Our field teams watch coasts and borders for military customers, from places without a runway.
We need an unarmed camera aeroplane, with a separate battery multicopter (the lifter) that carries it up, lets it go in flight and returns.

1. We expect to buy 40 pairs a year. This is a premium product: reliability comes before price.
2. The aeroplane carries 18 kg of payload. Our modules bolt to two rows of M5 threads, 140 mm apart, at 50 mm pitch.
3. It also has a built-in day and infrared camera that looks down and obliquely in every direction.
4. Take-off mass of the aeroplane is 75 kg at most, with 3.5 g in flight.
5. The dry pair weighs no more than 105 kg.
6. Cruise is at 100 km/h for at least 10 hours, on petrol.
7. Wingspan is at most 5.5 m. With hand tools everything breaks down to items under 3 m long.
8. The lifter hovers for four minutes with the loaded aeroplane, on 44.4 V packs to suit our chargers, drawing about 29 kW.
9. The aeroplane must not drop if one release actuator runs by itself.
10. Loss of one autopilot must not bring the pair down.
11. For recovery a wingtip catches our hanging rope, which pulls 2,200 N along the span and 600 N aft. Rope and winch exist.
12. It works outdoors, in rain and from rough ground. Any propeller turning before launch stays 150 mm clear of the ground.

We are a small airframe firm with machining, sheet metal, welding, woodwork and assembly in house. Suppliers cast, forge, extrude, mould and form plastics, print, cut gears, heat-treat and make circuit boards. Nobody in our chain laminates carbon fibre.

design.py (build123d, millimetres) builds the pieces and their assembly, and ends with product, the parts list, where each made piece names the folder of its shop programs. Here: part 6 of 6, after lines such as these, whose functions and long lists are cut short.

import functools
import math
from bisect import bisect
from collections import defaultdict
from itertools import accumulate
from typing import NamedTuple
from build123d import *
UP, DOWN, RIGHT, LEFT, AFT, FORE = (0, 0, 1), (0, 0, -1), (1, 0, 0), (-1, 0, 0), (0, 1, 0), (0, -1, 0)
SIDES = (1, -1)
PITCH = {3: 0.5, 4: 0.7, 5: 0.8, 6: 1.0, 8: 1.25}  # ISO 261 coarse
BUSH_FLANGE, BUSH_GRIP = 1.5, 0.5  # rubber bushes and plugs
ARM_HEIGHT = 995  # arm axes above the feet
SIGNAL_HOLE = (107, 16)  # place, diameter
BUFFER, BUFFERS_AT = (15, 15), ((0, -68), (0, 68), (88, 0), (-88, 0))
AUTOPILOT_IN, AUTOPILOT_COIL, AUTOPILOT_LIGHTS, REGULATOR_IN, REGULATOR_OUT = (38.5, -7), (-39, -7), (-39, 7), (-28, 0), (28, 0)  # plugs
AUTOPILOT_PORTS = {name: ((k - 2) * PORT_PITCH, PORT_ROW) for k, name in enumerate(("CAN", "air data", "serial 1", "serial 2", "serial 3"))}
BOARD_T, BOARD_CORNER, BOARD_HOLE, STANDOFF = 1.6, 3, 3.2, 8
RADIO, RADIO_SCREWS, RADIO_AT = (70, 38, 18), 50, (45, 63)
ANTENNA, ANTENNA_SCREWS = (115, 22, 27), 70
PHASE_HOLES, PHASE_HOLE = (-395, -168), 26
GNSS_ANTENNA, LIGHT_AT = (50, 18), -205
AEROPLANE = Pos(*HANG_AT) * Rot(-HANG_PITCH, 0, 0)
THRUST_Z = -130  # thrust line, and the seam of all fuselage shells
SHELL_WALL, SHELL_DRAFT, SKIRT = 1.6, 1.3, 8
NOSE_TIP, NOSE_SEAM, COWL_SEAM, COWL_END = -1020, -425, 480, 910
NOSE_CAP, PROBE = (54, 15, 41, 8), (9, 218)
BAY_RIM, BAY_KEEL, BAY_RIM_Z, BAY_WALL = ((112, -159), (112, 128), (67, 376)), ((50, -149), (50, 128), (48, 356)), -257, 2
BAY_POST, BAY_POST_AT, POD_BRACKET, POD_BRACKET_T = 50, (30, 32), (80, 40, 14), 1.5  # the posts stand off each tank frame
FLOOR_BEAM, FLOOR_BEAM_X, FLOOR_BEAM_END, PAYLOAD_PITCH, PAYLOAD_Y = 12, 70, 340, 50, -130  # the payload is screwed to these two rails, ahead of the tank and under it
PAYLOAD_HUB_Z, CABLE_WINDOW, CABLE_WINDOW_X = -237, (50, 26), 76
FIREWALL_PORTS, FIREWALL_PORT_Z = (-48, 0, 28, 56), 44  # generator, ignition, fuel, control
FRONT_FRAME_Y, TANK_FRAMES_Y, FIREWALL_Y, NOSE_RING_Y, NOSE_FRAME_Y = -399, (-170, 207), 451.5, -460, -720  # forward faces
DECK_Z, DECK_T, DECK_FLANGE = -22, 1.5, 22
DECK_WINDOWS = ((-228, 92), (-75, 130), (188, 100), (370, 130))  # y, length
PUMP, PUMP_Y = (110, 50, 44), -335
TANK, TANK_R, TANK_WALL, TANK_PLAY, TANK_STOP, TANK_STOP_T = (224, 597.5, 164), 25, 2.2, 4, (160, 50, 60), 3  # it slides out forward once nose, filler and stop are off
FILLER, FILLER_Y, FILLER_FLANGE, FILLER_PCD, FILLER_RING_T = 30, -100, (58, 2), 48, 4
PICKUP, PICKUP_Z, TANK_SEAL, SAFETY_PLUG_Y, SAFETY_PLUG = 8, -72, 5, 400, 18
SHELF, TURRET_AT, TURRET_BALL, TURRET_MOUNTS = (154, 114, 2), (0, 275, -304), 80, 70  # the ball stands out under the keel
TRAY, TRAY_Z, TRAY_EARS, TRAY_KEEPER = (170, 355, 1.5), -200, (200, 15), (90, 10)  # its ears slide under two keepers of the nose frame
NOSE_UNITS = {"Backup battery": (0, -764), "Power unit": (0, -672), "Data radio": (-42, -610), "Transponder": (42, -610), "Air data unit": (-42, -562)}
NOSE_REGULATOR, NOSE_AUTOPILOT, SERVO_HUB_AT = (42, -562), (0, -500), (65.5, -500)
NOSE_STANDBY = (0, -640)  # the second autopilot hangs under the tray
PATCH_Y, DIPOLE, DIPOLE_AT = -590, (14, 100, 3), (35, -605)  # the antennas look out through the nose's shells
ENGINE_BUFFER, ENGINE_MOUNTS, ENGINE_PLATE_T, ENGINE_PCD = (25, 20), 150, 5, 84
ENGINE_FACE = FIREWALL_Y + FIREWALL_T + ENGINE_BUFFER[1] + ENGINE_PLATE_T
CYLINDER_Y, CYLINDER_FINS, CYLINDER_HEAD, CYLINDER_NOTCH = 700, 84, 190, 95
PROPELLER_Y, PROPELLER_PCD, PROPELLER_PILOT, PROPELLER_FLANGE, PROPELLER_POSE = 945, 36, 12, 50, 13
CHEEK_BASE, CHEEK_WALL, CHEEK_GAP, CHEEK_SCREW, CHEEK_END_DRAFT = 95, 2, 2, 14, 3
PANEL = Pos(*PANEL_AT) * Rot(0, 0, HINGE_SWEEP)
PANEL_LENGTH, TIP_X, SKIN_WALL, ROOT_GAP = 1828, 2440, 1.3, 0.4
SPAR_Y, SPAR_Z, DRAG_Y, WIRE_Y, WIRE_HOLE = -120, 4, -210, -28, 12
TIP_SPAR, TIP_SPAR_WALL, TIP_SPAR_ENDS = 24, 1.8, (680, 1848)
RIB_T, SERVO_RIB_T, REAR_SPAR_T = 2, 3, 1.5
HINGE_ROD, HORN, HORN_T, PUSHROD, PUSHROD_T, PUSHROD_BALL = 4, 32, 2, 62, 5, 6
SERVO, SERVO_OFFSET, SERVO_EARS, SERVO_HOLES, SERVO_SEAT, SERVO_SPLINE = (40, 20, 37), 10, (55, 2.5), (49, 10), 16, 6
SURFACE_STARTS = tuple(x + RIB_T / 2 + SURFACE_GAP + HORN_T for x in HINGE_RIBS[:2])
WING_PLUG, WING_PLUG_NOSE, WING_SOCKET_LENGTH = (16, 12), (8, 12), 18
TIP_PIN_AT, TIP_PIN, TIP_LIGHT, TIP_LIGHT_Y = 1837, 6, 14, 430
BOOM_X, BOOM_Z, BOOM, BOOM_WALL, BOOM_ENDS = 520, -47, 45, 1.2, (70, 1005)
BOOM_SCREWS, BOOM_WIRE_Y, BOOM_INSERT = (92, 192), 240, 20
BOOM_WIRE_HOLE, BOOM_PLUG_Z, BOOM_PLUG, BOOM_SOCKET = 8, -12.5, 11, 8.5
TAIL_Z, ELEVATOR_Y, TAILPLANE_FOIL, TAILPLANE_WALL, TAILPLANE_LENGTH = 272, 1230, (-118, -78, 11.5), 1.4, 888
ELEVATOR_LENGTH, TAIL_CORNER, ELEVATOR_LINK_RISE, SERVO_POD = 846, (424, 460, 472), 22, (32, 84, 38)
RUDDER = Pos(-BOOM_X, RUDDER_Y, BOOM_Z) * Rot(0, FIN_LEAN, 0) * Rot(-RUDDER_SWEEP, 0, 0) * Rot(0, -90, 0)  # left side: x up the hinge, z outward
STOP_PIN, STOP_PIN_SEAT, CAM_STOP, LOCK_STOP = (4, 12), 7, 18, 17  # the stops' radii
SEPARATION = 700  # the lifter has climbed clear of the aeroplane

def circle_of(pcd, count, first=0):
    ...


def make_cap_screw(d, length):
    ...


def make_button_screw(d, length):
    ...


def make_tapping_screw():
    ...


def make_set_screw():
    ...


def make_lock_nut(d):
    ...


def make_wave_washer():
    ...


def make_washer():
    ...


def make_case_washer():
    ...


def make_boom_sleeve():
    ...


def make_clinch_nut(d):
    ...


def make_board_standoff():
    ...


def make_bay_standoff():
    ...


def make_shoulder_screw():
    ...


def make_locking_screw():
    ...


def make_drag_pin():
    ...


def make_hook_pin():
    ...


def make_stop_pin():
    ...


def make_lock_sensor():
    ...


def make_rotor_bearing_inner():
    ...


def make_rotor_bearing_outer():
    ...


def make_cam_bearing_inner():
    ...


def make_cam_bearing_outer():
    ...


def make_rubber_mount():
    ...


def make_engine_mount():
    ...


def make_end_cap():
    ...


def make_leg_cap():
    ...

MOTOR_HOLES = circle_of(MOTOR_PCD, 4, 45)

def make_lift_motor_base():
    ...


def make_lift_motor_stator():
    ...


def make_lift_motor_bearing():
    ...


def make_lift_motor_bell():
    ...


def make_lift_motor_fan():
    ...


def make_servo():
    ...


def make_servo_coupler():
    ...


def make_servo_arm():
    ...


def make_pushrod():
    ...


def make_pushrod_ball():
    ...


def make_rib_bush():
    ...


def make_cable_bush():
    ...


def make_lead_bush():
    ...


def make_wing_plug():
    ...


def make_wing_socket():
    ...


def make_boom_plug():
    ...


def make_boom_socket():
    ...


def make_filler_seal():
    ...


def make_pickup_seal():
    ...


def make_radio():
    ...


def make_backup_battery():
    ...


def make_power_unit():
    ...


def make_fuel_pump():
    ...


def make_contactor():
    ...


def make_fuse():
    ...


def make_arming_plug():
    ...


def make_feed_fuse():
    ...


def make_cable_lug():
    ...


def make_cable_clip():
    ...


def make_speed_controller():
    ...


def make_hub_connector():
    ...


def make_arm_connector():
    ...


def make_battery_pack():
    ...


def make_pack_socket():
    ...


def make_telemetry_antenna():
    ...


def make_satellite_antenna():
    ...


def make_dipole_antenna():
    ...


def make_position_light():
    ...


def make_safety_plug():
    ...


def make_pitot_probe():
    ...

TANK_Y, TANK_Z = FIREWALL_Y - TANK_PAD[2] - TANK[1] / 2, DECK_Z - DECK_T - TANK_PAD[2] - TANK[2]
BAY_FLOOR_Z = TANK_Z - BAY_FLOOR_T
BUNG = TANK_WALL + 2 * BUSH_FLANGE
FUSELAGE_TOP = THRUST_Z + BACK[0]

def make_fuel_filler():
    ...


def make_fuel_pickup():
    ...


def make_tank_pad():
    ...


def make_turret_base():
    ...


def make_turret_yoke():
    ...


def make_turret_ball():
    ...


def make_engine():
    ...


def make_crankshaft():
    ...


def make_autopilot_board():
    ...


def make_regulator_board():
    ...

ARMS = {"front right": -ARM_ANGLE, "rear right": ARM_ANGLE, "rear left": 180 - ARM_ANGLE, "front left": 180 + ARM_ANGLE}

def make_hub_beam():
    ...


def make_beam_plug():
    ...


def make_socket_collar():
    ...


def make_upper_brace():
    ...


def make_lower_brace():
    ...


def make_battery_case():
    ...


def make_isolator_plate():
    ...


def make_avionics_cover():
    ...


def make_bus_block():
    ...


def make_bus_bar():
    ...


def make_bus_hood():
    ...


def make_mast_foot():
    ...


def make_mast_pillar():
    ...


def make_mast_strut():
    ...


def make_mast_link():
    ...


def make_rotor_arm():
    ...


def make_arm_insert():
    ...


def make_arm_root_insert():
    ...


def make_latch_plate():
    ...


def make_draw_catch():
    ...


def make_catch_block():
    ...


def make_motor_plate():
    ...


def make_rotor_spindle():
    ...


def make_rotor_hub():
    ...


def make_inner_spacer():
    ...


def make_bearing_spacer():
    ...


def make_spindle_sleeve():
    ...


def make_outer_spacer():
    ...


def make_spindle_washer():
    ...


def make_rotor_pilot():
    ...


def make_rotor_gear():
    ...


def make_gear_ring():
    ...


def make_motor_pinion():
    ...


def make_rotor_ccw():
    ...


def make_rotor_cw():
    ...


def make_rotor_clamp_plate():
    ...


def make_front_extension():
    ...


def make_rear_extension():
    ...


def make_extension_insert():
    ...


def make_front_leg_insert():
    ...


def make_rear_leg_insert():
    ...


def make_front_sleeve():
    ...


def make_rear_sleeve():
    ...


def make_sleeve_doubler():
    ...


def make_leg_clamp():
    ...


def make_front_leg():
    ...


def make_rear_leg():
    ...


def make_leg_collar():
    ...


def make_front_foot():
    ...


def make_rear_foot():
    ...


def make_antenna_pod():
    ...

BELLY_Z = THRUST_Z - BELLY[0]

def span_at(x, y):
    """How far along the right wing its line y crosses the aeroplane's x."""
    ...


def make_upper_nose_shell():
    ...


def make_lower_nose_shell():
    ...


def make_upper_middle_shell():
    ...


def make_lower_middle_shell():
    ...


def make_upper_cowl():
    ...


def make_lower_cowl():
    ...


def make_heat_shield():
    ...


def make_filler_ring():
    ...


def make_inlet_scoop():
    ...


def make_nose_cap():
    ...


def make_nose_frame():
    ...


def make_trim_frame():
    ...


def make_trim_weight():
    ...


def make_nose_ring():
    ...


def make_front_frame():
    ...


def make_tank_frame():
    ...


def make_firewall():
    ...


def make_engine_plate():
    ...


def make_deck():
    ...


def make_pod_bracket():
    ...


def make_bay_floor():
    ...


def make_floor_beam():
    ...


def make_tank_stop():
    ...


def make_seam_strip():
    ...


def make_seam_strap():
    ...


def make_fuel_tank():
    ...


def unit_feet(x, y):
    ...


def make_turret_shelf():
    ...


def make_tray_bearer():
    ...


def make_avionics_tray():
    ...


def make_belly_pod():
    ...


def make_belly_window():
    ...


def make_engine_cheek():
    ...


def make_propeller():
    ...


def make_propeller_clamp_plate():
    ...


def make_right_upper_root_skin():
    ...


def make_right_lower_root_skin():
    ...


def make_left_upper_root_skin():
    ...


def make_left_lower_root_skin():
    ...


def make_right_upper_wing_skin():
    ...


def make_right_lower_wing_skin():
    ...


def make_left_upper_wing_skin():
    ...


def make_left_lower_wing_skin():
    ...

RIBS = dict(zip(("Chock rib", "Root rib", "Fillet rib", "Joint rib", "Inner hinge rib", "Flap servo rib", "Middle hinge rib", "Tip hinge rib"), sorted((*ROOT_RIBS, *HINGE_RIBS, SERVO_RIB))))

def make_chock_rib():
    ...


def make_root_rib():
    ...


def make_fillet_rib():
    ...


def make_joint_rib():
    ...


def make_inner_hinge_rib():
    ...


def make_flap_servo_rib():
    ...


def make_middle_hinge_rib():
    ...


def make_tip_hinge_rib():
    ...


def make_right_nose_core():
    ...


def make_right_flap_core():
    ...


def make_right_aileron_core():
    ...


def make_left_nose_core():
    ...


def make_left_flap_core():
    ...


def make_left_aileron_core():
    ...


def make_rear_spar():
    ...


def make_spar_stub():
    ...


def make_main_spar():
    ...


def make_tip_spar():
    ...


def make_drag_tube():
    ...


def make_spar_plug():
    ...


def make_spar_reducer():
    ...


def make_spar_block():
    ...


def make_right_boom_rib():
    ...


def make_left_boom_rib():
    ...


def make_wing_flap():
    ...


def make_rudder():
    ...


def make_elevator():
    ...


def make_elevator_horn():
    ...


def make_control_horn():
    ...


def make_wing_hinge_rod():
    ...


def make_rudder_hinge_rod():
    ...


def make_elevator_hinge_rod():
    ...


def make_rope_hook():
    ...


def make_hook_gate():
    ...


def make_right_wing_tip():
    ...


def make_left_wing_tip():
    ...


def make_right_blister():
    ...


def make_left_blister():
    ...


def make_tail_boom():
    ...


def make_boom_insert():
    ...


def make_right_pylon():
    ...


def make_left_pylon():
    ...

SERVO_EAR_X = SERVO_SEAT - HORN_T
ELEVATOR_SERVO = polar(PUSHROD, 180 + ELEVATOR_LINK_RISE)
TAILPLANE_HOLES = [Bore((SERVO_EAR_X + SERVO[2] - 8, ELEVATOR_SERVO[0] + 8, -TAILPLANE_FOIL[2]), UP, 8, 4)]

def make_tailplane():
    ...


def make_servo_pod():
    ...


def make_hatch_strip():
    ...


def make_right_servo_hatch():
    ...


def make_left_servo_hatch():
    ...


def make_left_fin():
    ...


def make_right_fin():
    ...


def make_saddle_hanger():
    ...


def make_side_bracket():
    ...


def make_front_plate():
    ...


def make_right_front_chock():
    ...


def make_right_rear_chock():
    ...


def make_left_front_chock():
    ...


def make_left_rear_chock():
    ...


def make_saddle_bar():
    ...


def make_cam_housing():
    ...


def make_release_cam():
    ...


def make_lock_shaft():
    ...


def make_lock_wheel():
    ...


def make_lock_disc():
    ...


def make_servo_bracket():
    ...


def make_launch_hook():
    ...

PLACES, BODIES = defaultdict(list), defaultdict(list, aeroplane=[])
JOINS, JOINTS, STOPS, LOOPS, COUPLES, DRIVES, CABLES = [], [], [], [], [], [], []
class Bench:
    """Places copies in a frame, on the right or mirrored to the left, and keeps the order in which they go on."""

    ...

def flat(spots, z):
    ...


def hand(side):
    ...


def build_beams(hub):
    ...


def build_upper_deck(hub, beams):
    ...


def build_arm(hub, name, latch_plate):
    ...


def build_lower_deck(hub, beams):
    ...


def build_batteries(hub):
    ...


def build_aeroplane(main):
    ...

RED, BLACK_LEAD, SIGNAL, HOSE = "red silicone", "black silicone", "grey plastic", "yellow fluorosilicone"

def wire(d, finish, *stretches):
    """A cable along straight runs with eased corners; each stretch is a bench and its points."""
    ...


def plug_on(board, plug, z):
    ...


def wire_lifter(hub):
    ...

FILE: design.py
def wire_aeroplane(plane):
    top = lambda name, high: (*NOSE_UNITS[name], TRAY_Z + TRAY[2] + high + 4)
    power, battery = top("Power unit", 45), top("Backup battery", 72)
    radio, transponder, air_data = (top(name, RADIO[2]) for name in ("Data radio", "Transponder", "Air data unit"))
    boards = TRAY_Z + STANDOFF + BOARD_T
    supply, lights, can, i2c, commands, link, beacon = (plug_on(NOSE_AUTOPILOT, at, boards) for at in (AUTOPILOT_IN, AUTOPILOT_LIGHTS, *AUTOPILOT_PORTS.values()))
    servo_hub = (*SERVO_HUB_AT, TRAY_Z + TRAY[2] + RADIO[2] + 4)
    outputs = ((servo_hub[0], servo_hub[1] + 3 * k, servo_hub[2]) for k in range(-3, 4))
    feed, output = (plug_on(NOSE_REGULATOR, at, boards) for at in (REGULATOR_IN, REGULATOR_OUT))
    above = lambda at, z: (*at[:2], z)
    for d, finish, a, b in ((5, RED, power, battery), (4, RED, power, feed), (4, RED, power, radio), (4, RED, power, transponder), (5, RED, power, servo_hub), (3, RED, output, supply),
                            (3, SIGNAL, commands, servo_hub), (3, SIGNAL, link, radio), (3, SIGNAL, beacon, transponder), (3, SIGNAL, i2c, air_data)):
        high = max(a[2], b[2]) + 6 * d
        wire(d, finish, (plane, a, above(a, high), above(b, high), b))
    for plug, box in ((AUTOPILOT_IN, servo_hub), *zip(AUTOPILOT_PORTS.values(), (can, air_data, servo_hub, radio, transponder))):  # the second autopilot's leads come up beside the tray
        port, spread = plug_on(NOSE_STANDBY, (plug[0], -plug[1]), TRAY_Z + TRAY[2] - STANDOFF - BOARD_T), abs(plug[0]) / 2
        beside, low, high = math.copysign(110 - spread / 2, plug[0]), port[2] - 36 + spread, box[2] + 20 + spread
        wire(3, RED if plug == AUTOPILOT_IN else SIGNAL, (plane, port, above(port, low), (beside, port[1], low), (beside, box[1], high), above(box, high), box))
    wire(3, HOSE, (plane, (0, NOSE_TIP + NOSE_CAP[3], THRUST_Z), (0, -870, THRUST_Z), (-60, -820, -100), (-60, -600, -100), above(air_data, -130), air_data))
    for s, box in ((-1, radio), (1, transponder)):  # coaxial leads
        wire(3, BLACK_LEAD, (plane, box, above(box, -160), (s * 100, box[1], -160), (s * 100, box[1], -250), (s * DIPOLE_AT[0], DIPOLE_AT[1], -275), (s * DIPOLE_AT[0], DIPOLE_AT[1], BELLY_Z + SHELL_WALL + DIPOLE[2])))
    wire(3, BLACK_LEAD, (plane, transponder, above(transponder, -60), (0, PATCH_Y, 20), (0, PATCH_Y, FUSELAGE_TOP - SHELL_WALL - GNSS_ANTENNA[1])))
    payload_hub = lambda x: [(x, TANK_FRAMES_Y[0] - 60, PAYLOAD_HUB_Z), (x, TANK_FRAMES_Y[0] - RADIO[2] - 4, PAYLOAD_HUB_Z)]
    for d, finish, start, x in ((4, RED, power, -8), (4, SIGNAL, radio, -3), (3, SIGNAL, can, 2)):  # supply, Ethernet, CAN
        wire(d, finish, (plane, start, above(start, -110), (4 * x, -430, -130), (4 * x, -430, BAY_RIM_Z), (4 * x, -300, BAY_RIM_Z), *payload_hub(x)))
    along_bay = [(CABLE_WINDOW_X, y, PAYLOAD_HUB_Z) for y in (TANK_FRAMES_Y[0] - 50, TURRET_AT[1])]
    wire(5, SIGNAL, (plane, *payload_hub(8)[::-1], *along_bay, (TURRET_BALL / 2, TURRET_AT[1], PAYLOAD_HUB_Z - 6)))
    trunk = lambda start, x, z, end: [start, above(start, -100), (x, -490, z), (x, end, z)]  # up ahead of the nose ring and over the deck
    generator, ignition, fuel, control = FIREWALL_PORTS
    on_engine = lambda x, r: (x * r / 110, 520, THRUST_Z + math.sqrt(r ** 2 - (x * r / 110) ** 2))
    to_engine = lambda x: [(x, 520, FIREWALL_PORT_Z), on_engine(x, 90), on_engine(x, 55)]
    for d, finish, start, x in ((6, RED, power, generator), (4, SIGNAL, can, control)):
        wire(d, finish, (plane, *trunk(start, x, FIREWALL_PORT_Z, 0), *to_engine(x)))
    wire(3, RED, (plane, (ignition, SAFETY_PLUG_Y, FUSELAGE_TOP - 24), (ignition, SAFETY_PLUG_Y, FIREWALL_PORT_Z), *to_engine(ignition)))
    wire(3, RED, (plane, *trunk(power, 0, FIREWALL_PORT_Z, PUMP_Y), (0, PUMP_Y, DECK_Z + PUMP[2] + 4)))
    front, well, pump = TANK_Y - TANK[1] / 2 - BUSH_FLANGE, DECK_WINDOWS[0][0], PUMP_Y + PUMP[1] / 2
    wire(7, HOSE, (plane, (0, front + BUNG + 14, PICKUP_Z), (0, -60, PICKUP_Z), (0, TANK_Y, TANK_Z + 8), (0, TANK_Y + 200, TANK_Z + TANK_WALL + 3.5)))  # its weighted end follows the fuel
    wire(7, HOSE, (plane, (0, front - 18, PICKUP_Z), (0, well, PICKUP_Z), (0, well, 0), (0, pump, 0)))
    wire(7, HOSE, (plane, (fuel, pump, 0), (fuel, well - 30, 0), (fuel, well + 30, FIREWALL_PORT_Z), *to_engine(fuel)))
    for side in SIDES:
        half = plane.within(side=side)
        wing = half.within(PANEL)
        into_wing = lambda k: [(plane, *trunk(lights if k == 2 else next(outputs), side * (84 + 4 * k), 44, 130)), (wing, (span_at(70, WIRE_Y), WIRE_Y + k - 2, 2 * (k % 2) - 1))]
        along = lambda k, x: (x, WIRE_Y + k - 2, 2 * (k % 2) - 1)
        from_plug = lambda k: along(k, RIB_T + WING_PLUG[1])
        for k in range(3):
            wire(2.5 if k < 2 else 2, SIGNAL, *into_wing(k), (wing, along(k, -RIB_T - WING_SOCKET_LENGTH)))
        for k, x in enumerate(SURFACE_STARTS):
            back = x + SERVO_EAR_X + SERVO[2] - 10
            wire(2.5, SIGNAL, (wing, from_plug(k), along(k, back + 16), (back + 16, -PUSHROD, 0), (back, -PUSHROD, 0)))  # the loop lets the servo come out
        wire(2, SIGNAL, (wing, from_plug(2), along(2, PANEL_LENGTH + 15)), (half, (TIP_X - 16, TIP_LIGHT_Y, 0), (TIP_X, TIP_LIGHT_Y, 0)))
        fin = plane.within(RUDDER, side=-side)
        down_boom = lambda x: (half, (BOOM_X + x, BOOM_WIRE_Y, BOOM_PLUG_Z - BOOM_PLUG), (BOOM_X + x, BOOM_WIRE_Y, BOOM_Z), (BOOM_X + x, BOOM_ENDS[1], BOOM_Z))
        for k, x in ((3, -1.4), (4, 1.4))[:1 + (side > 0)]:
            wire(2.5, SIGNAL, *into_wing(k), (wing, along(k, -80)), (half, (BOOM_X + x, BOOM_WIRE_Y, 5), (BOOM_X + x, BOOM_WIRE_Y, BOOM_PLUG_Z + BOOM_SOCKET)))
        wire(2.5, SIGNAL, down_boom(-1.4), (half, (BOOM_X, BOOM_ENDS[1] + 45, BOOM_Z + 6), (BOOM_X, BOOM_ENDS[1] + 92, BOOM_Z + 6)))
        if side > 0:
            x, y, _ = TAILPLANE_HOLES[0].at
            wire(2.5, SIGNAL, down_boom(1.4), (fin, (-20, -150, 0), (50, -150, 0), (250, -50, 0), (321, -50, 0)),
                 (plane.within(Pos(0, ELEVATOR_Y, TAIL_Z)), (TAIL_CORNER[0] - 20, -45, 0), (x, y, 0), (x, y, ELEVATOR_SERVO[1] + SERVO[1] / 2 - 4)))


def build():
    main = Bench(Location(), "lifter")
    hub = main.within(Pos(0, 0, ARM_HEIGHT))
    beams, latch_plates = build_beams(hub)
    build_lower_deck(hub, beams)
    build_upper_deck(hub, beams)
    for name in ARMS:
        build_arm(hub, name, latch_plates[name])
    build_batteries(hub)
    build_aeroplane(main)
    wire_lifter(hub)
    wire_aeroplane(main.within(AEROPLANE, "aeroplane"))
    return main.steps


def copies(name, piece):
    return [place * piece for place in PLACES[name]]


ORDER = build()

# ---------------------------------------------------------------- pieces
GREY, WHITE, DARK, BLACK = "#d3d5d9 paint", "#e6e7e4 paint", "#2b2c30 paint", "#17181b plastic"
BARE, STEEL = "aluminium", "stainless steel"
PLATE_ALLOY, SHEET_ALLOY, TUBE_ALLOY, STRONG_ALLOY = "aluminium 6061-T6", "aluminium 5052-H32", "aluminium 6063-T6", "aluminium 7075-T6"


def handed(*names):
    return [f"{hand(side)} {name}" for name in names for side in SIDES]


MADE = (
    (PLATE_ALLOY, WHITE, ("Hub beam", "Socket collar", "Rotor arm", "Front leg", "Rear leg", "Leg clamp", "Leg collar", "Front sleeve", "Rear sleeve", "Sleeve doubler", "Mast link", "Lower brace")),
    (PLATE_ALLOY, "#b4b7ba paint", ("Front extension", "Rear extension")),
    (PLATE_ALLOY, DARK, ("Upper brace",)),
    (PLATE_ALLOY, GREY, ("Tail boom", "Nose cap")),
    (PLATE_ALLOY, BARE, ("Beam plug", "Isolator plate", "Mast foot", "Mast pillar", "Arm insert", "Arm root insert", "Extension insert", "Front leg insert", "Rear leg insert",
                         "Catch block", "Inner spacer", "Outer spacer", "Bearing spacer", "Spindle sleeve", "Gear ring", "Rotor pilot", "Side bracket", "Saddle bar", "Cam housing", "Trim frame", "Nose frame", "Nose ring", "Front frame",
                         "Tank frame", "Firewall", "Engine plate", "Seam strip", "Seam strap", "Turret shelf", "Avionics tray", "Spar block", "Spar plug", "Spar reducer", "Drag tube", "Rear spar", "Boom insert", "Control horn",
                         "Propeller clamp plate", "Hatch strip", "Floor beam", "Tray bearer", "Filler ring", *RIBS, *handed("boom rib"))),
    (STRONG_ALLOY, WHITE, ("Mast strut",)),
    (STRONG_ALLOY, BARE, ("Spar stub", "Main spar", "Tip spar", "Rope hook", "Rotor spindle", "Rotor hub")),
    (STRONG_ALLOY, "black anodised aluminium", ("Motor plate", "Rotor clamp plate")),
    (SHEET_ALLOY, BARE, ("Saddle hanger", "Servo bracket", "Deck", "Tank stop", "Pod bracket", "Elevator horn")),
    (SHEET_ALLOY, DARK, ("Bay floor",)),
    (SHEET_ALLOY, "#dfe8c4 paint", ("Front plate",)),
    (TUBE_ALLOY, GREY, ("Wing flap", "Rudder", "Elevator", "Tailplane")),
    ("stainless steel 304", STEEL, ("Latch plate", "Draw catch", "Lock wheel", "Lock disc", "Spindle washer", "Wing hinge rod", "Rudder hinge rod", "Elevator hinge rod")),
    ("stainless steel 303", STEEL, ("Lock shaft",)),
    ("stainless steel 420", STEEL, ("Release cam", "Launch hook")),
    ("stainless spring steel 301", STEEL, ("Hook gate",)),
    ("alloy steel 42CrMo4", "blackened steel", ("Motor pinion",)),
    ("mild steel S235", "#c0281e paint", ("Trim weight",)),
    ("copper", "copper", ("Bus bar",)),
    ("phenolic laminate", "#5a3a22 plastic", ("Bus block",)),
    ("phenolic laminate", "#c9b58a plastic", ("Rotor gear",)),
    ("PC", GREY, ("Upper nose shell", "Lower nose shell", "Upper middle shell", "Lower middle shell", "Belly pod", *handed("upper root skin", "lower root skin", "upper wing skin", "lower wing skin"))),
    ("PPSU", "#d3d5d9 plastic", ("Upper cowl", "Lower cowl")),
    ("PC", "#e6e7e4 plastic", ("Battery case", "Avionics cover")),
    ("acrylic", BLACK, ("Belly window",)),
    ("foam", "#e8dfb8 foam", handed("nose core", "flap core", "aileron core")),
    ("HDPE", "#e9e6da plastic", ("Fuel tank",)),
    ("PA12", GREY, ("Servo pod", *handed("servo hatch", "wing tip", "fin", "pylon", "blister"))),
    ("PA12", WHITE, ("Front foot", "Rear foot", "Antenna pod", "Bus hood")),
    ("PA12", BLACK, ("Inlet scoop", *handed("front chock", "rear chock"))),
    ("maple", "#17181b paint", ("Rotor ccw", "Rotor cw")),
    ("bakelite", GREY, ("Engine cheek",)),
    ("maple", "#b9bbbe paint", ("Propeller",)),
    ("FR4", "green", ("Autopilot board", "Regulator board")),
)


def tapped(d, spots, way, depth):
    return [{"male": False, "d": d, "pitch": PITCH[d], "from": list(at), "to": list(Vector(at) + Vector(way) * depth)} for at in spots]


def unit(sold_as, finish, grams, threads=(), **more):
    return {"bought": sold_as, "finish": finish, "grams": grams, **({"threads": list(threads)} if threads else {}), **more}


def buffer_threads(size, d):
    return tapped(d, [(0, 0, 0)], UP, d + 0.5) + tapped(d, [(0, 0, size[1])], DOWN, d + 0.5)


UNIT_FEET = tapped(4, flat(unit_feet(0, 0), 0), UP, 8)
LIFT_MOTOR = "brushless outrunner motor 60 x 52, 44 V, 500 rpm/V, 4 kW and 120 A (7 kW and 195 A for 30 s), with fan"
CONTROL_SERVO, RELEASE_SERVO = "brushless servo 40 x 20, 7.4 V, 3 N m (5 at stall), with arm", "brushless servo 40 x 20, 7.4 V, 3 N m (5 at stall), with blade coupler"
BALL_LINK = f"ball-ended pushrod M3, {PUSHROD} between centres"
TURRET, ENGINE = "camera turret 80 with pan and tilt torque motors, encoders, slip ring and Ethernet video, 28 V 25 W", "two-stroke flat-twin motor 6 kW, injected, with 500 W generator and muffler"
STANDARDS = {"Cap screw": "ISO4762", "Button screw": "ISO7380", "Set screw": "ISO4026", "Tapping screw": "TAPPING", "Lock nut": "ISO10511", "Clinch nut": "CLINCH"}
BOUGHT = {
    **{name: {"bought": f"{STANDARDS[kind]} {size}"} for name in PLACES for kind, size in [name.rpartition(" ")[::2]] if kind in STANDARDS},
    "Washer": {"bought": "ISO7089 M6"},
    "Case washer": {"bought": "ISO7089 M5"},
    "Wave washer": {"bought": "DIN137 M6"},
    "Board standoff": {"bought": f"STANDOFF M3x{STANDOFF}"},
    "Bay standoff": {"bought": f"STANDOFF M4x{BAY_POST}"},
    "Drag pin": {"bought": "ISO2338 8x80"},
    "Hook pin": unit(f"hardened dowel pin ISO 8734 {TIP_PIN} x {TIP_SPAR}", "steel", 5),
    "Stop pin": {"bought": f"ISO2338 {STOP_PIN[0]}x{STOP_PIN[1]}"},
    **{f"{kind} {ring}": {"bought": f"BEARING {number}"} for kind, number in (("Rotor bearing", 6804), ("Cam bearing", 6902)) for ring in ("inner ring", "outer ring")},
    "Shoulder screw": unit("shoulder screw 6 x 4.8, M5", STEEL, 5, [{"male": True, "d": 5, "pitch": PITCH[5], "from": [0, 0, -4.8], "to": [0, 0, -14.8]}]),
    "Locking screw": unit("knurled thumb screw DIN 464 M8 x 70, with locking patch", STEEL, 75, [{"male": True, "d": 8, "pitch": PITCH[8], "from": [0, 0, -50], "to": [0, 0, -70]}]),
    "Rubber mount": unit("rubber buffer 15 x 15, M4 both ends", "black rubber", 7, buffer_threads(BUFFER, 4)),
    "Engine mount": unit("rubber buffer 25 x 20, M6 both ends", "black rubber", 26, buffer_threads(ENGINE_BUFFER, 6)),
    "End cap": unit("rubber tube plug 45 x 25", "black rubber", 9, material="rubber"),
    "Leg cap": unit("rubber tube plug 35", "#e6e7e4 rubber", 8, material="rubber"),
    **{name: unit(f"rubber cable bush for a {hole} mm hole", "black rubber", grams, material="rubber") for name, hole, grams in (("Rib bush", WIRE_HOLE, 0.4), ("Cable bush", SIGNAL_HOLE[1], 0.6), ("Lead bush", PHASE_HOLE, 1.2))},
    **{name: unit(f"NBR tank bung {bore} x {bore + TANK_SEAL}", "black rubber", grams, material="rubber") for name, bore, grams in (("Filler seal", FILLER, 2), ("Pickup seal", PICKUP, 0.7))},
    "Tank pad": unit("self-adhesive foam pad 150 x 30 x 16", "black foam", 5, material="foam"),
    "Heat shield": unit("self-adhesive aluminised glass-fibre heat shield 380 x 140 x 3, for 600 C", BARE, 45),
    "Lift motor base": unit(LIFT_MOTOR, "black anodised aluminium", 65, tapped(4, flat(MOTOR_HOLES, 0), DOWN, 7)),
    "Lift motor stator": unit(LIFT_MOTOR, "copper", 330),
    "Lift motor bearing": unit(LIFT_MOTOR, "steel", 5),
    "Lift motor bell": unit(LIFT_MOTOR, "blackened steel", 260),
    "Lift motor fan": unit(LIFT_MOTOR, "#c8414a paint", 25),
    "Speed controller": unit("brushless speed controller 44 V 200 A, with heat sink, input fuse and two opto-isolated pulse inputs, the second a standby", BARE, 205),
    "Hub connector": unit("three-pole power socket 200 A, with floating contacts and signal pins", BLACK, 65),
    "Arm connector": unit("three-pole power plug 200 A, with signal pins", BLACK, 50),
    "Battery pack": unit("lithium-ion pack 44.4 V 16 Ah 25 C, with protection, thermistor and shrouded female contacts", "#30343c plastic", 4200),
    "Pack socket": unit("two-pole keyed blind-mate connector 400 A, with floating pins", BLACK, 65, UNIT_FEET),
    "Arming plug": unit("arming plug and socket 800 A, with insulated terminals", "#c0281e plastic", 90),
    "Main fuse": unit("bolt-down fuse 800 A in its holder", BLACK, 60),
    "Feed fuse": unit("blade fuse 58 V 5 A in its holder", BLACK, 14),
    "Cable lug": unit("right-angle copper cable lug M6, 10 to 25 mm2, with insulated barrel", "tin", 7),
    "Cable clip": unit("self-adhesive cable clip 3", "#e6e7e4 plastic", 0.5),
    "Contactor": unit("contactor 48 V 800 A for 60 s, with precharge, current sensor and 44 V coil driver; either of two 7.4 V inputs holds it in", BLACK, 400),
    "Telemetry radio": unit("telemetry radio 7.4 V 3 W", BARE, 70, UNIT_FEET),
    "Control receiver": unit("control receiver 7.4 V 1 W", BLACK, 45, UNIT_FEET),
    "Telemetry antenna": unit("dipole antenna in a radome", "#e6e7e4 plastic", 45, tapped(4, [(s * ANTENNA_SCREWS / 2, 0, 0) for s in SIDES], UP, 8)),
    "Satellite antenna": unit("satellite receiver with antenna, 7.4 V", BLACK, 40),
    "Position light": unit("position light 7.4 V 1 W", "#e6e7e4 plastic", 6),
    "Lock sensor": unit("inductive proximity sensor 6.5 x 30, three-wire NPN, 7.4 V", STEEL, 9),
    "Release hub": unit("CAN servo node 44 V, with two diode-joined supplies, 7.4 V 20 A regulator, fused outputs and a switch input", BARE, 95, UNIT_FEET),
    "Release servo": unit(RELEASE_SERVO, BLACK, 72),
    "Servo coupler": unit(RELEASE_SERVO, "steel", 6),
    "Control servo": unit(CONTROL_SERVO, BLACK, 72),
    "Servo arm": unit(CONTROL_SERVO, BARE, 5),
    "Wing plug": unit("eight-pole blind-mate plug 5 A, in a rubber body", "black rubber", 6, material="rubber"),
    "Wing socket": unit("eight-pole blind-mate socket 5 A, in a rubber body", "black rubber", 6, material="rubber"),
    "Boom sleeve": unit("aluminium spacer 10 x 6.4 x 16", BARE, 2),
    "Boom plug": unit("six-pole blind-mate plug 5 A", BLACK, 2),
    "Boom socket": unit("six-pole blind-mate socket 5 A, with floating contacts", BLACK, 2),
    "Pushrod": unit(BALL_LINK, STEEL, 5),
    "Pushrod ball": unit(BALL_LINK, STEEL, 0.6),
    "Backup battery": unit("lithium-ion pack 25.2 V 7 Ah, with protection and thermistor", "#30343c plastic", 1150, UNIT_FEET),
    "Power unit": unit("generator power unit 28 V 500 W, with charger and fuses", BARE, 620, UNIT_FEET),
    "Data radio": unit("data link radio 28 V 20 W, with Ethernet and serial ports", BARE, 110, UNIT_FEET),
    "Transponder": unit("transponder with satellite receiver and two serial ports 28 V 8 W", BARE, 100, UNIT_FEET),
    "Dipole antenna": unit("self-adhesive dipole antenna with coaxial lead", BLACK, 8),
    "Patch antenna": unit("active satellite patch antenna with coaxial lead", BLACK, 30),
    "Payload hub": unit("payload hub 28 V, with Ethernet switch, CAN port and fused outputs", BARE, 85, UNIT_FEET),
    "Servo hub": unit("servo distributor 28 V, with two serial inputs, the second a standby, 7.4 V 20 A regulator and fused outputs", BARE, 95, UNIT_FEET),
    "Air data unit": unit("air data unit 7.4 V 1 W, with two ports, either of which feeds it", BARE, 60, UNIT_FEET),
    "Pitot probe": unit("pitot-static probe 9 x 240", "#cfcabd paint", 35),
    "Fuel pump": unit("fuel pump 28 V 15 W, with filter and regulator", BARE, 280, UNIT_FEET),
    "Fuel filler": unit("flexible filler neck 30 with barbed spigot, flange and vented cap", BARE, 95),
    "Fuel pickup": unit("barbed tank outlet 8 with two hose tails", BARE, 12),
    "Safety plug": unit("ignition safety plug and socket", "#c0281e plastic", 20),
    "Turret base": unit(TURRET, "#17181b paint", 220),
    "Turret yoke": unit(TURRET, "#17181b paint", 170),
    "Turret ball": unit(TURRET, "#17181b paint", 330),
    "Engine": unit(ENGINE, BARE, 5200, tapped(6, [(x, ENGINE_FACE, z) for x, z in circle_of(ENGINE_PCD, 4)], AFT, 14) + [thread for s in SIDES for thread in tapped(4, [(s * CYLINDER_HEAD, CYLINDER_Y, z * CHEEK_SCREW) for z in SIDES], (-s, 0, 0), 9)]),
    "Crankshaft": unit(ENGINE, "steel", 950, tapped(5, [(x, PROPELLER_Y, z) for x, z in circle_of(PROPELLER_PCD, 6, PROPELLER_POSE)], FORE, 16)),
}
PIECES = {**{name: {"folder": name.lower().replace(" ", "_"), "material": material, "finish": finish} for material, finish, names in MADE for name in names}, **BOUGHT}
ROTORS = [f"{name} {level} rotor" for name in ARMS for level in ("upper", "lower")]


def running(turns, **more):
    return {**{name: 360 * turns for name in (*ROTORS, "propeller")}, **{name.replace("_", " "): value for name, value in more.items()}}


if __name__ == "__main__":
    assembly = Compound(children=[
        *copies("Hub beam", make_hub_beam()),  # Hub beam
        *copies("Beam plug", make_beam_plug()),  # Beam plug
        *copies("Socket collar", make_socket_collar()),  # Socket collar
        *copies("Latch plate", make_latch_plate()),  # Latch plate
        *copies("Lower brace", make_lower_brace()),  # Lower brace
        *copies("Mast pillar", make_mast_pillar()),  # Mast pillar
        *copies("Saddle hanger", make_saddle_hanger()),  # Saddle hanger
        *copies("Upper brace", make_upper_brace()),  # Upper brace
        *copies("Bus block", make_bus_block()),  # Bus block
        *copies("Bus bar", make_bus_bar()),  # Bus bar
        *copies("Bus hood", make_bus_hood()),  # Bus hood
        *copies("Isolator plate", make_isolator_plate()),  # Isolator plate
        *copies("Autopilot board", make_autopilot_board()),  # Autopilot board
        *copies("Regulator board", make_regulator_board()),  # Regulator board
        *copies("Avionics cover", make_avionics_cover()),  # Avionics cover
        *copies("Mast foot", make_mast_foot()),  # Mast foot
        *copies("Mast strut", make_mast_strut()),  # Mast strut
        *copies("Mast link", make_mast_link()),  # Mast link
        *copies("Rotor arm", make_rotor_arm()),  # Rotor arm
        *copies("Arm insert", make_arm_insert()),  # Arm insert
        *copies("Arm root insert", make_arm_root_insert()),  # Arm root insert
        *copies("Catch block", make_catch_block()),  # Catch block
        *copies("Antenna pod", make_antenna_pod()),  # Antenna pod
        *copies("Motor plate", make_motor_plate()),  # Motor plate
        *copies("Rotor spindle", make_rotor_spindle()),  # Rotor spindle
        *copies("Spindle sleeve", make_spindle_sleeve()),  # Spindle sleeve
        *copies("Bearing spacer", make_bearing_spacer()),  # Bearing spacer
        *copies("Front extension", make_front_extension()),  # Front extension
        *copies("Extension insert", make_extension_insert()),  # Extension insert
        *copies("Front leg insert", make_front_leg_insert()),  # Front leg insert
        *copies("Front sleeve", make_front_sleeve()),  # Front sleeve
        *copies("Sleeve doubler", make_sleeve_doubler()),  # Sleeve doubler
        *copies("Front leg", make_front_leg()),  # Front leg
        *copies("Leg collar", make_leg_collar()),  # Leg collar
        *copies("Leg clamp", make_leg_clamp()),  # Leg clamp
        *copies("Front foot", make_front_foot()),  # Front foot
        *copies("Motor pinion", make_motor_pinion()),  # Motor pinion
        *copies("Rotor hub", make_rotor_hub()),  # Rotor hub
        *copies("Rotor gear", make_rotor_gear()),  # Rotor gear
        *copies("Gear ring", make_gear_ring()),  # Gear ring
        *copies("Outer spacer", make_outer_spacer()),  # Outer spacer
        *copies("Inner spacer", make_inner_spacer()),  # Inner spacer
        *copies("Spindle washer", make_spindle_washer()),  # Spindle washer
        *copies("Rotor pilot", make_rotor_pilot()),  # Rotor pilot
        *copies("Rotor ccw", make_rotor_ccw()),  # Rotor ccw
        *copies("Rotor clamp plate", make_rotor_clamp_plate()),  # Rotor clamp plate
        *copies("Rotor cw", make_rotor_cw()),  # Rotor cw
        *copies("Draw catch", make_draw_catch()),  # Draw catch
        *copies("Rear extension", make_rear_extension()),  # Rear extension
        *copies("Rear leg insert", make_rear_leg_insert()),  # Rear leg insert
        *copies("Rear sleeve", make_rear_sleeve()),  # Rear sleeve
        *copies("Rear leg", make_rear_leg()),  # Rear leg
        *copies("Rear foot", make_rear_foot()),  # Rear foot
        *copies("Battery case", make_battery_case()),  # Battery case
        *copies("Deck", make_deck()),  # Deck
        *copies("Spar block", make_spar_block()),  # Spar block
        *copies("Launch hook", make_launch_hook()),  # Launch hook
        *copies("Front frame", make_front_frame()),  # Front frame
        *copies("Tank frame", make_tank_frame()),  # Tank frame
        *copies("Fuel tank", make_fuel_tank()),  # Fuel tank
        *copies("Bay floor", make_bay_floor()),  # Bay floor
        *copies("Floor beam", make_floor_beam()),  # Floor beam
        *copies("Pod bracket", make_pod_bracket()),  # Pod bracket
        *copies("Tank stop", make_tank_stop()),  # Tank stop
        *copies("Filler ring", make_filler_ring()),  # Filler ring
        *copies("Turret shelf", make_turret_shelf()),  # Turret shelf
        *copies("Firewall", make_firewall()),  # Firewall
        *copies("Seam strip", make_seam_strip()),  # Seam strip
        *copies("Seam strap", make_seam_strap()),  # Seam strap
        *copies("Engine plate", make_engine_plate()),  # Engine plate
        *copies("Belly pod", make_belly_pod()),  # Belly pod
        *copies("Belly window", make_belly_window()),  # Belly window
        *copies("Lower middle shell", make_lower_middle_shell()),  # Lower middle shell
        *copies("Upper middle shell", make_upper_middle_shell()),  # Upper middle shell
        *copies("Lower cowl", make_lower_cowl()),  # Lower cowl
        *copies("Upper cowl", make_upper_cowl()),  # Upper cowl
        *copies("Engine cheek", make_engine_cheek()),  # Engine cheek
        *copies("Propeller", make_propeller()),  # Propeller
        *copies("Propeller clamp plate", make_propeller_clamp_plate()),  # Propeller clamp plate
        *copies("Lower nose shell", make_lower_nose_shell()),  # Lower nose shell
        *copies("Inlet scoop", make_inlet_scoop()),  # Inlet scoop
        *copies("Nose frame", make_nose_frame()),  # Nose frame
        *copies("Trim frame", make_trim_frame()),  # Trim frame
        *copies("Nose ring", make_nose_ring()),  # Nose ring
        *copies("Trim weight", make_trim_weight()),  # Trim weight
        *copies("Tray bearer", make_tray_bearer()),  # Tray bearer
        *copies("Avionics tray", make_avionics_tray()),  # Avionics tray
        *copies("Upper nose shell", make_upper_nose_shell()),  # Upper nose shell
        *copies("Nose cap", make_nose_cap()),  # Nose cap
        *copies("Spar stub", make_spar_stub()),  # Spar stub
        *copies("Drag tube", make_drag_tube()),  # Drag tube
        *copies("Chock rib", make_chock_rib()),  # Chock rib
        *copies("Root rib", make_root_rib()),  # Root rib
        *copies("Fillet rib", make_fillet_rib()),  # Fillet rib
        *copies("Right boom rib", make_right_boom_rib()),  # Right boom rib
        *copies("Joint rib", make_joint_rib()),  # Joint rib
        *copies("Right lower root skin", make_right_lower_root_skin()),  # Right lower root skin
        *copies("Right upper root skin", make_right_upper_root_skin()),  # Right upper root skin
        *copies("Right blister", make_right_blister()),  # Right blister
        *copies("Main spar", make_main_spar()),  # Main spar
        *copies("Spar plug", make_spar_plug()),  # Spar plug
        *copies("Spar reducer", make_spar_reducer()),  # Spar reducer
        *copies("Tip spar", make_tip_spar()),  # Tip spar
        *copies("Inner hinge rib", make_inner_hinge_rib()),  # Inner hinge rib
        *copies("Flap servo rib", make_flap_servo_rib()),  # Flap servo rib
        *copies("Middle hinge rib", make_middle_hinge_rib()),  # Middle hinge rib
        *copies("Tip hinge rib", make_tip_hinge_rib()),  # Tip hinge rib
        *copies("Rear spar", make_rear_spar()),  # Rear spar
        *copies("Right nose core", make_right_nose_core()),  # Right nose core
        *copies("Right flap core", make_right_flap_core()),  # Right flap core
        *copies("Right aileron core", make_right_aileron_core()),  # Right aileron core
        *copies("Right lower wing skin", make_right_lower_wing_skin()),  # Right lower wing skin
        *copies("Hatch strip", make_hatch_strip()),  # Hatch strip
        *copies("Right upper wing skin", make_right_upper_wing_skin()),  # Right upper wing skin
        *copies("Right servo hatch", make_right_servo_hatch()),  # Right servo hatch
        *copies("Wing flap", make_wing_flap()),  # Wing flap
        *copies("Control horn", make_control_horn()),  # Control horn
        *copies("Wing hinge rod", make_wing_hinge_rod()),  # Wing hinge rod
        *copies("Rope hook", make_rope_hook()),  # Rope hook
        *copies("Hook gate", make_hook_gate()),  # Hook gate
        *copies("Right wing tip", make_right_wing_tip()),  # Right wing tip
        *copies("Left boom rib", make_left_boom_rib()),  # Left boom rib
        *copies("Left lower root skin", make_left_lower_root_skin()),  # Left lower root skin
        *copies("Left upper root skin", make_left_upper_root_skin()),  # Left upper root skin
        *copies("Left blister", make_left_blister()),  # Left blister
        *copies("Left nose core", make_left_nose_core()),  # Left nose core
        *copies("Left flap core", make_left_flap_core()),  # Left flap core
        *copies("Left aileron core", make_left_aileron_core()),  # Left aileron core
        *copies("Left lower wing skin", make_left_lower_wing_skin()),  # Left lower wing skin
        *copies("Left upper wing skin", make_left_upper_wing_skin()),  # Left upper wing skin
        *copies("Left servo hatch", make_left_servo_hatch()),  # Left servo hatch
        *copies("Left wing tip", make_left_wing_tip()),  # Left wing tip
        *copies("Tailplane", make_tailplane()),  # Tailplane
        *copies("Servo pod", make_servo_pod()),  # Servo pod
        *copies("Elevator", make_elevator()),  # Elevator
        *copies("Elevator horn", make_elevator_horn()),  # Elevator horn
        *copies("Right fin", make_right_fin()),  # Right fin
        *copies("Rudder", make_rudder()),  # Rudder
        *copies("Rudder hinge rod", make_rudder_hinge_rod()),  # Rudder hinge rod
        *copies("Left fin", make_left_fin()),  # Left fin
        *copies("Elevator hinge rod", make_elevator_hinge_rod()),  # Elevator hinge rod
        *copies("Tail boom", make_tail_boom()),  # Tail boom
        *copies("Boom insert", make_boom_insert()),  # Boom insert
        *copies("Right pylon", make_right_pylon()),  # Right pylon
        *copies("Left pylon", make_left_pylon()),  # Left pylon
        *copies("Cam housing", make_cam_housing()),  # Cam housing
        *copies("Release cam", make_release_cam()),  # Release cam
        *copies("Lock wheel", make_lock_wheel()),  # Lock wheel
        *copies("Lock shaft", make_lock_shaft()),  # Lock shaft
        *copies("Lock disc", make_lock_disc()),  # Lock disc
        *copies("Saddle bar", make_saddle_bar()),  # Saddle bar
        *copies("Servo bracket", make_servo_bracket()),  # Servo bracket
        *copies("Front plate", make_front_plate()),  # Front plate
        *copies("Side bracket", make_side_bracket()),  # Side bracket
        *copies("Right front chock", make_right_front_chock()),  # Right front chock
        *copies("Right rear chock", make_right_rear_chock()),  # Right rear chock
        *copies("Left front chock", make_left_front_chock()),  # Left front chock
        *copies("Left rear chock", make_left_rear_chock()),  # Left rear chock
        *copies("Speed controller", make_speed_controller()),  # Speed controller
        *copies("Hub connector", make_hub_connector()),  # Hub connector
        *copies("Pack socket", make_pack_socket()),  # Pack socket
        *copies("Cable bush", make_cable_bush()),  # Cable bush
        *copies("Rubber mount", make_rubber_mount()),  # Rubber mount
        *copies("Arming plug", make_arming_plug()),  # Arming plug
        *copies("Main fuse", make_fuse()),  # Main fuse
        *copies("Contactor", make_contactor()),  # Contactor
        *copies("Feed fuse", make_feed_fuse()),  # Feed fuse
        *copies("Cable lug", make_cable_lug()),  # Cable lug
        *copies("Board standoff", make_board_standoff()),  # Board standoff
        *copies("Telemetry radio", make_radio()),  # Telemetry radio
        *copies("Control receiver", make_radio()),  # Control receiver
        *copies("Cable clip", make_cable_clip()),  # Cable clip
        *copies("Telemetry antenna", make_telemetry_antenna()),  # Telemetry antenna
        *copies("Lead bush", make_lead_bush()),  # Lead bush
        *copies("Arm connector", make_arm_connector()),  # Arm connector
        *copies("Position light", make_position_light()),  # Position light
        *copies("Satellite antenna", make_satellite_antenna()),  # Satellite antenna
        *copies("End cap", make_end_cap()),  # End cap
        *copies("Leg cap", make_leg_cap()),  # Leg cap
        *copies("Lift motor base", make_lift_motor_base()),  # Lift motor base
        *copies("Lift motor bell", make_lift_motor_bell()),  # Lift motor bell
        *copies("Lift motor stator", make_lift_motor_stator()),  # Lift motor stator
        *copies("Lift motor fan", make_lift_motor_fan()),  # Lift motor fan
        *copies("Lift motor bearing", make_lift_motor_bearing()),  # Lift motor bearing
        *copies("Rotor bearing inner ring", make_rotor_bearing_inner()),  # Rotor bearing inner ring
        *copies("Rotor bearing outer ring", make_rotor_bearing_outer()),  # Rotor bearing outer ring
        *copies("Locking screw", make_locking_screw()),  # Locking screw
        *copies("Wave washer", make_wave_washer()),  # Wave washer
        *copies("Shoulder screw", make_shoulder_screw()),  # Shoulder screw
        *copies("Battery pack", make_battery_pack()),  # Battery pack
        *copies("Case washer", make_case_washer()),  # Case washer
        *copies("Tank pad", make_tank_pad()),  # Tank pad
        *copies("Filler seal", make_filler_seal()),  # Filler seal

        *copies("Pickup seal", make_pickup_seal()),  # Pickup seal
        *copies("Bay standoff", make_bay_standoff()),  # Bay standoff
        *copies("Fuel pickup", make_fuel_pickup()),  # Fuel pickup
        *copies("Fuel pump", make_fuel_pump()),  # Fuel pump
        *copies("Turret base", make_turret_base()),  # Turret base
        *copies("Turret yoke", make_turret_yoke()),  # Turret yoke
        *copies("Turret ball", make_turret_ball()),  # Turret ball
        *copies("Engine mount", make_engine_mount()),  # Engine mount
        *copies("Engine", make_engine()),  # Engine
        *copies("Crankshaft", make_crankshaft()),  # Crankshaft
        *copies("Fuel filler", make_fuel_filler()),  # Fuel filler
        *copies("Safety plug", make_safety_plug()),  # Safety plug
        *copies("Backup battery", make_backup_battery()),  # Backup battery
        *copies("Power unit", make_power_unit()),  # Power unit
        *copies("Data radio", make_radio()),  # Data radio
        *copies("Transponder", make_radio()),  # Transponder
        *copies("Air data unit", make_radio()),  # Air data unit
        *copies("Servo hub", make_radio()),  # Servo hub
        *copies("Payload hub", make_radio()),  # Payload hub
        *copies("Dipole antenna", make_dipole_antenna()),  # Dipole antenna
        *copies("Patch antenna", make_satellite_antenna()),  # Patch antenna
        *copies("Heat shield", make_heat_shield()),  # Heat shield
        *copies("Pitot probe", make_pitot_probe()),  # Pitot probe
        *copies("Rib bush", make_rib_bush()),  # Rib bush
        *copies("Wing socket", make_wing_socket()),  # Wing socket
        *copies("Boom socket", make_boom_socket()),  # Boom socket
        *copies("Wing plug", make_wing_plug()),  # Wing plug
        *copies("Control servo", make_servo()),  # Control servo
        *copies("Servo arm", make_servo_arm()),  # Servo arm
        *copies("Drag pin", make_drag_pin()),  # Drag pin
        *copies("Pushrod", make_pushrod()),  # Pushrod
        *copies("Pushrod ball", make_pushrod_ball()),  # Pushrod ball
        *copies("Hook pin", make_hook_pin()),  # Hook pin
        *copies("Boom plug", make_boom_plug()),  # Boom plug
        *copies("Boom sleeve", make_boom_sleeve()),  # Boom sleeve
        *copies("Cam bearing inner ring", make_cam_bearing_inner()),  # Cam bearing inner ring
        *copies("Cam bearing outer ring", make_cam_bearing_outer()),  # Cam bearing outer ring
        *copies("Stop pin", make_stop_pin()),  # Stop pin
        *copies("Lock sensor", make_lock_sensor()),  # Lock sensor
        *copies("Release hub", make_radio()),  # Release hub
        *copies("Release servo", make_servo()),  # Release servo
        *copies("Servo coupler", make_servo_coupler()),  # Servo coupler
        *copies("Washer", make_washer()),  # Washer
        *copies("Button screw M3x5", make_button_screw(3, 5)),  # Button screw M3x5
        *copies("Button screw M3x8", make_button_screw(3, 8)),  # Button screw M3x8
        *copies("Button screw M3x12", make_button_screw(3, 12)),  # Button screw M3x12
        *copies("Button screw M4x6", make_button_screw(4, 6)),  # Button screw M4x6
        *copies("Button screw M4x8", make_button_screw(4, 8)),  # Button screw M4x8
        *copies("Button screw M4x10", make_button_screw(4, 10)),  # Button screw M4x10
        *copies("Button screw M4x12", make_button_screw(4, 12)),  # Button screw M4x12
        *copies("Button screw M5x12", make_button_screw(5, 12)),  # Button screw M5x12
        *copies("Button screw M5x16", make_button_screw(5, 16)),  # Button screw M5x16
        *copies("Button screw M6x12", make_button_screw(6, 12)),  # Button screw M6x12
        *copies("Button screw M6x16", make_button_screw(6, 16)),  # Button screw M6x16
        *copies("Button screw M8x20", make_button_screw(8, 20)),  # Button screw M8x20
        *copies("Cap screw M3x6", make_cap_screw(3, 6)),  # Cap screw M3x6
        *copies("Cap screw M3x12", make_cap_screw(3, 12)),  # Cap screw M3x12
        *copies("Cap screw M4x8", make_cap_screw(4, 8)),  # Cap screw M4x8
        *copies("Cap screw M4x12", make_cap_screw(4, 12)),  # Cap screw M4x12
        *copies("Cap screw M4x16", make_cap_screw(4, 16)),  # Cap screw M4x16
        *copies("Cap screw M4x20", make_cap_screw(4, 20)),  # Cap screw M4x20
        *copies("Cap screw M4x25", make_cap_screw(4, 25)),  # Cap screw M4x25
        *copies("Cap screw M4x30", make_cap_screw(4, 30)),  # Cap screw M4x30
        *copies("Cap screw M4x55", make_cap_screw(4, 55)),  # Cap screw M4x55
        *copies("Cap screw M4x60", make_cap_screw(4, 60)),  # Cap screw M4x60
        *copies("Cap screw M4x65", make_cap_screw(4, 65)),  # Cap screw M4x65
        *copies("Cap screw M5x10", make_cap_screw(5, 10)),  # Cap screw M5x10
        *copies("Cap screw M5x12", make_cap_screw(5, 12)),  # Cap screw M5x12
        *copies("Cap screw M5x20", make_cap_screw(5, 20)),  # Cap screw M5x20
        *copies("Cap screw M5x35", make_cap_screw(5, 35)),  # Cap screw M5x35
        *copies("Cap screw M5x40", make_cap_screw(5, 40)),  # Cap screw M5x40
        *copies("Cap screw M5x45", make_cap_screw(5, 45)),  # Cap screw M5x45
        *copies("Cap screw M5x50", make_cap_screw(5, 50)),  # Cap screw M5x50
        *copies("Cap screw M5x65", make_cap_screw(5, 65)),  # Cap screw M5x65
        *copies("Cap screw M5x80", make_cap_screw(5, 80)),  # Cap screw M5x80
        *copies("Cap screw M6x8", make_cap_screw(6, 8)),  # Cap screw M6x8
        *copies("Cap screw M6x10", make_cap_screw(6, 10)),  # Cap screw M6x10
        *copies("Cap screw M6x12", make_cap_screw(6, 12)),  # Cap screw M6x12
        *copies("Cap screw M6x16", make_cap_screw(6, 16)),  # Cap screw M6x16
        *copies("Cap screw M6x20", make_cap_screw(6, 20)),  # Cap screw M6x20
        *copies("Cap screw M6x30", make_cap_screw(6, 30)),  # Cap screw M6x30
        *copies("Cap screw M6x35", make_cap_screw(6, 35)),  # Cap screw M6x35
        *copies("Cap screw M6x50", make_cap_screw(6, 50)),  # Cap screw M6x50
        *copies("Cap screw M6x75", make_cap_screw(6, 75)),  # Cap screw M6x75
        *copies("Cap screw M8x45", make_cap_screw(8, 45)),  # Cap screw M8x45
        *copies("Clinch nut M4", make_clinch_nut(4)),  # Clinch nut M4
        *copies("Clinch nut M5", make_clinch_nut(5)),  # Clinch nut M5
        *copies("Clinch nut M6", make_clinch_nut(6)),  # Clinch nut M6
        *copies("Lock nut M3", make_lock_nut(3)),  # Lock nut M3
        *copies("Lock nut M4", make_lock_nut(4)),  # Lock nut M4
        *copies("Lock nut M5", make_lock_nut(5)),  # Lock nut M5
        *copies("Lock nut M6", make_lock_nut(6)),  # Lock nut M6
        *copies("Lock nut M8", make_lock_nut(8)),  # Lock nut M8
        *copies("Set screw M4x6", make_set_screw()),  # Set screw M4x6
        *copies("Tapping screw 2.9x9.5", make_tapping_screw()),  # Tapping screw 2.9x9.5
    ])

    product = {
        "name": "Insitu Integrator VTOL",
        "yearly": 40,
        "pieces": PIECES,
        "bodies": dict(BODIES),
        "joins": JOINS,
        "joints": JOINTS,
        "stops": STOPS,
        "loops": LOOPS,
        "couples": COUPLES,
        "drives": DRIVES,
        "tools": [{"on": "Bay floor-1", "at": list((AEROPLANE * Pos(0, PAYLOAD_Y, BAY_FLOOR_Z)).position), "payload_kg": 18}],
        "balances": True,
        # Lifter, bus A and bus B: each 44.4 V from two packs, 335 A in the hover and 745 A for seconds, through 400 A pack sockets, arming plug, 800 A fuse and contactor to two copper bars.
        #   Bus A feeds the four controllers of the upper motors, bus B those of the lower; three phase leads each, through the arm connectors, carry 116 A at rated torque and 186 A at peak.
        #   Two 5 A fuses tap each bus between arming plug and contactor. One feeds a regulator board: 7.4 V 3 A for an autopilot board, a radio, a satellite receiver and lights.
        #   The other feeds the contactor's coil and both release hubs. Each hub gives 7.4 V to its own release servo and obeys either board by CAN; the cam's hub also reads the lock sensor.
        #   Each autopilot board pulses all eight controllers and holds both contactors in, so that either flies alone; a stop command to both, or pulled arming plugs, cut the drives.
        # Aeroplane: the generator gives 28 V 18 A to the power unit, which charges the backup battery and feeds radio, transponder, payload hub, fuel pump, servo hub and regulator board.
        #   The regulator board gives 7.4 V 3 A to the autopilot board, the tip lights and the air data unit. The autopilot board commands engine and turret by CAN, and the servo hub
        #   by a serial line; the hub gives 7.4 V 20 A and pulses to the seven servos, through plugs at the wing and boom joints. The safety plug breaks the ignition.
        #   A second autopilot board, fed by the servo hub, shares the CAN line and has its own leads to servo hub, air data unit, radio and transponder; it takes over when the first falls silent.
        #   The payload hub feeds turret and payload, and passes their video by Ethernet to the data radio. Radio, transponder and its satellite receiver have a coaxial lead and an antenna each.
        # A cable that ends on a board or a boxed unit is a lead of two cores or more in one sheath, with its plug
        "cables": CABLES,
        "order": ORDER,
        "show": [
            {"move": running(1, right_aileron=20, left_aileron=-20, elevator=25, right_rudder=25, left_rudder=-25), "seconds": 1.2, "steady": True},
            {"move": running(2, right_aileron=-20, left_aileron=20, elevator=-25, right_rudder=-25, left_rudder=25, turret_pan=90, turret_tilt=45), "seconds": 1.2, "steady": True},
            {"move": running(3, right_aileron=0, left_aileron=0, elevator=0, right_rudder=0, left_rudder=0, right_flap=15, left_flap=15, cam_lock=90), "seconds": 1.2, "steady": True},
            {"move": running(4, release_cam=90, turret_pan=180, turret_tilt=-30), "seconds": 1.2, "steady": True},
            {"move": running(6, separation=SEPARATION), "seconds": 2, "steady": True},
        ],
        "spec": {"size": [4900, None, None], "volts": 44.4, "watts": 29000, "run_hours": 0.067, "use": "outdoor", "hot": {"Engine-1": 180}, "grams": 95000},
    }
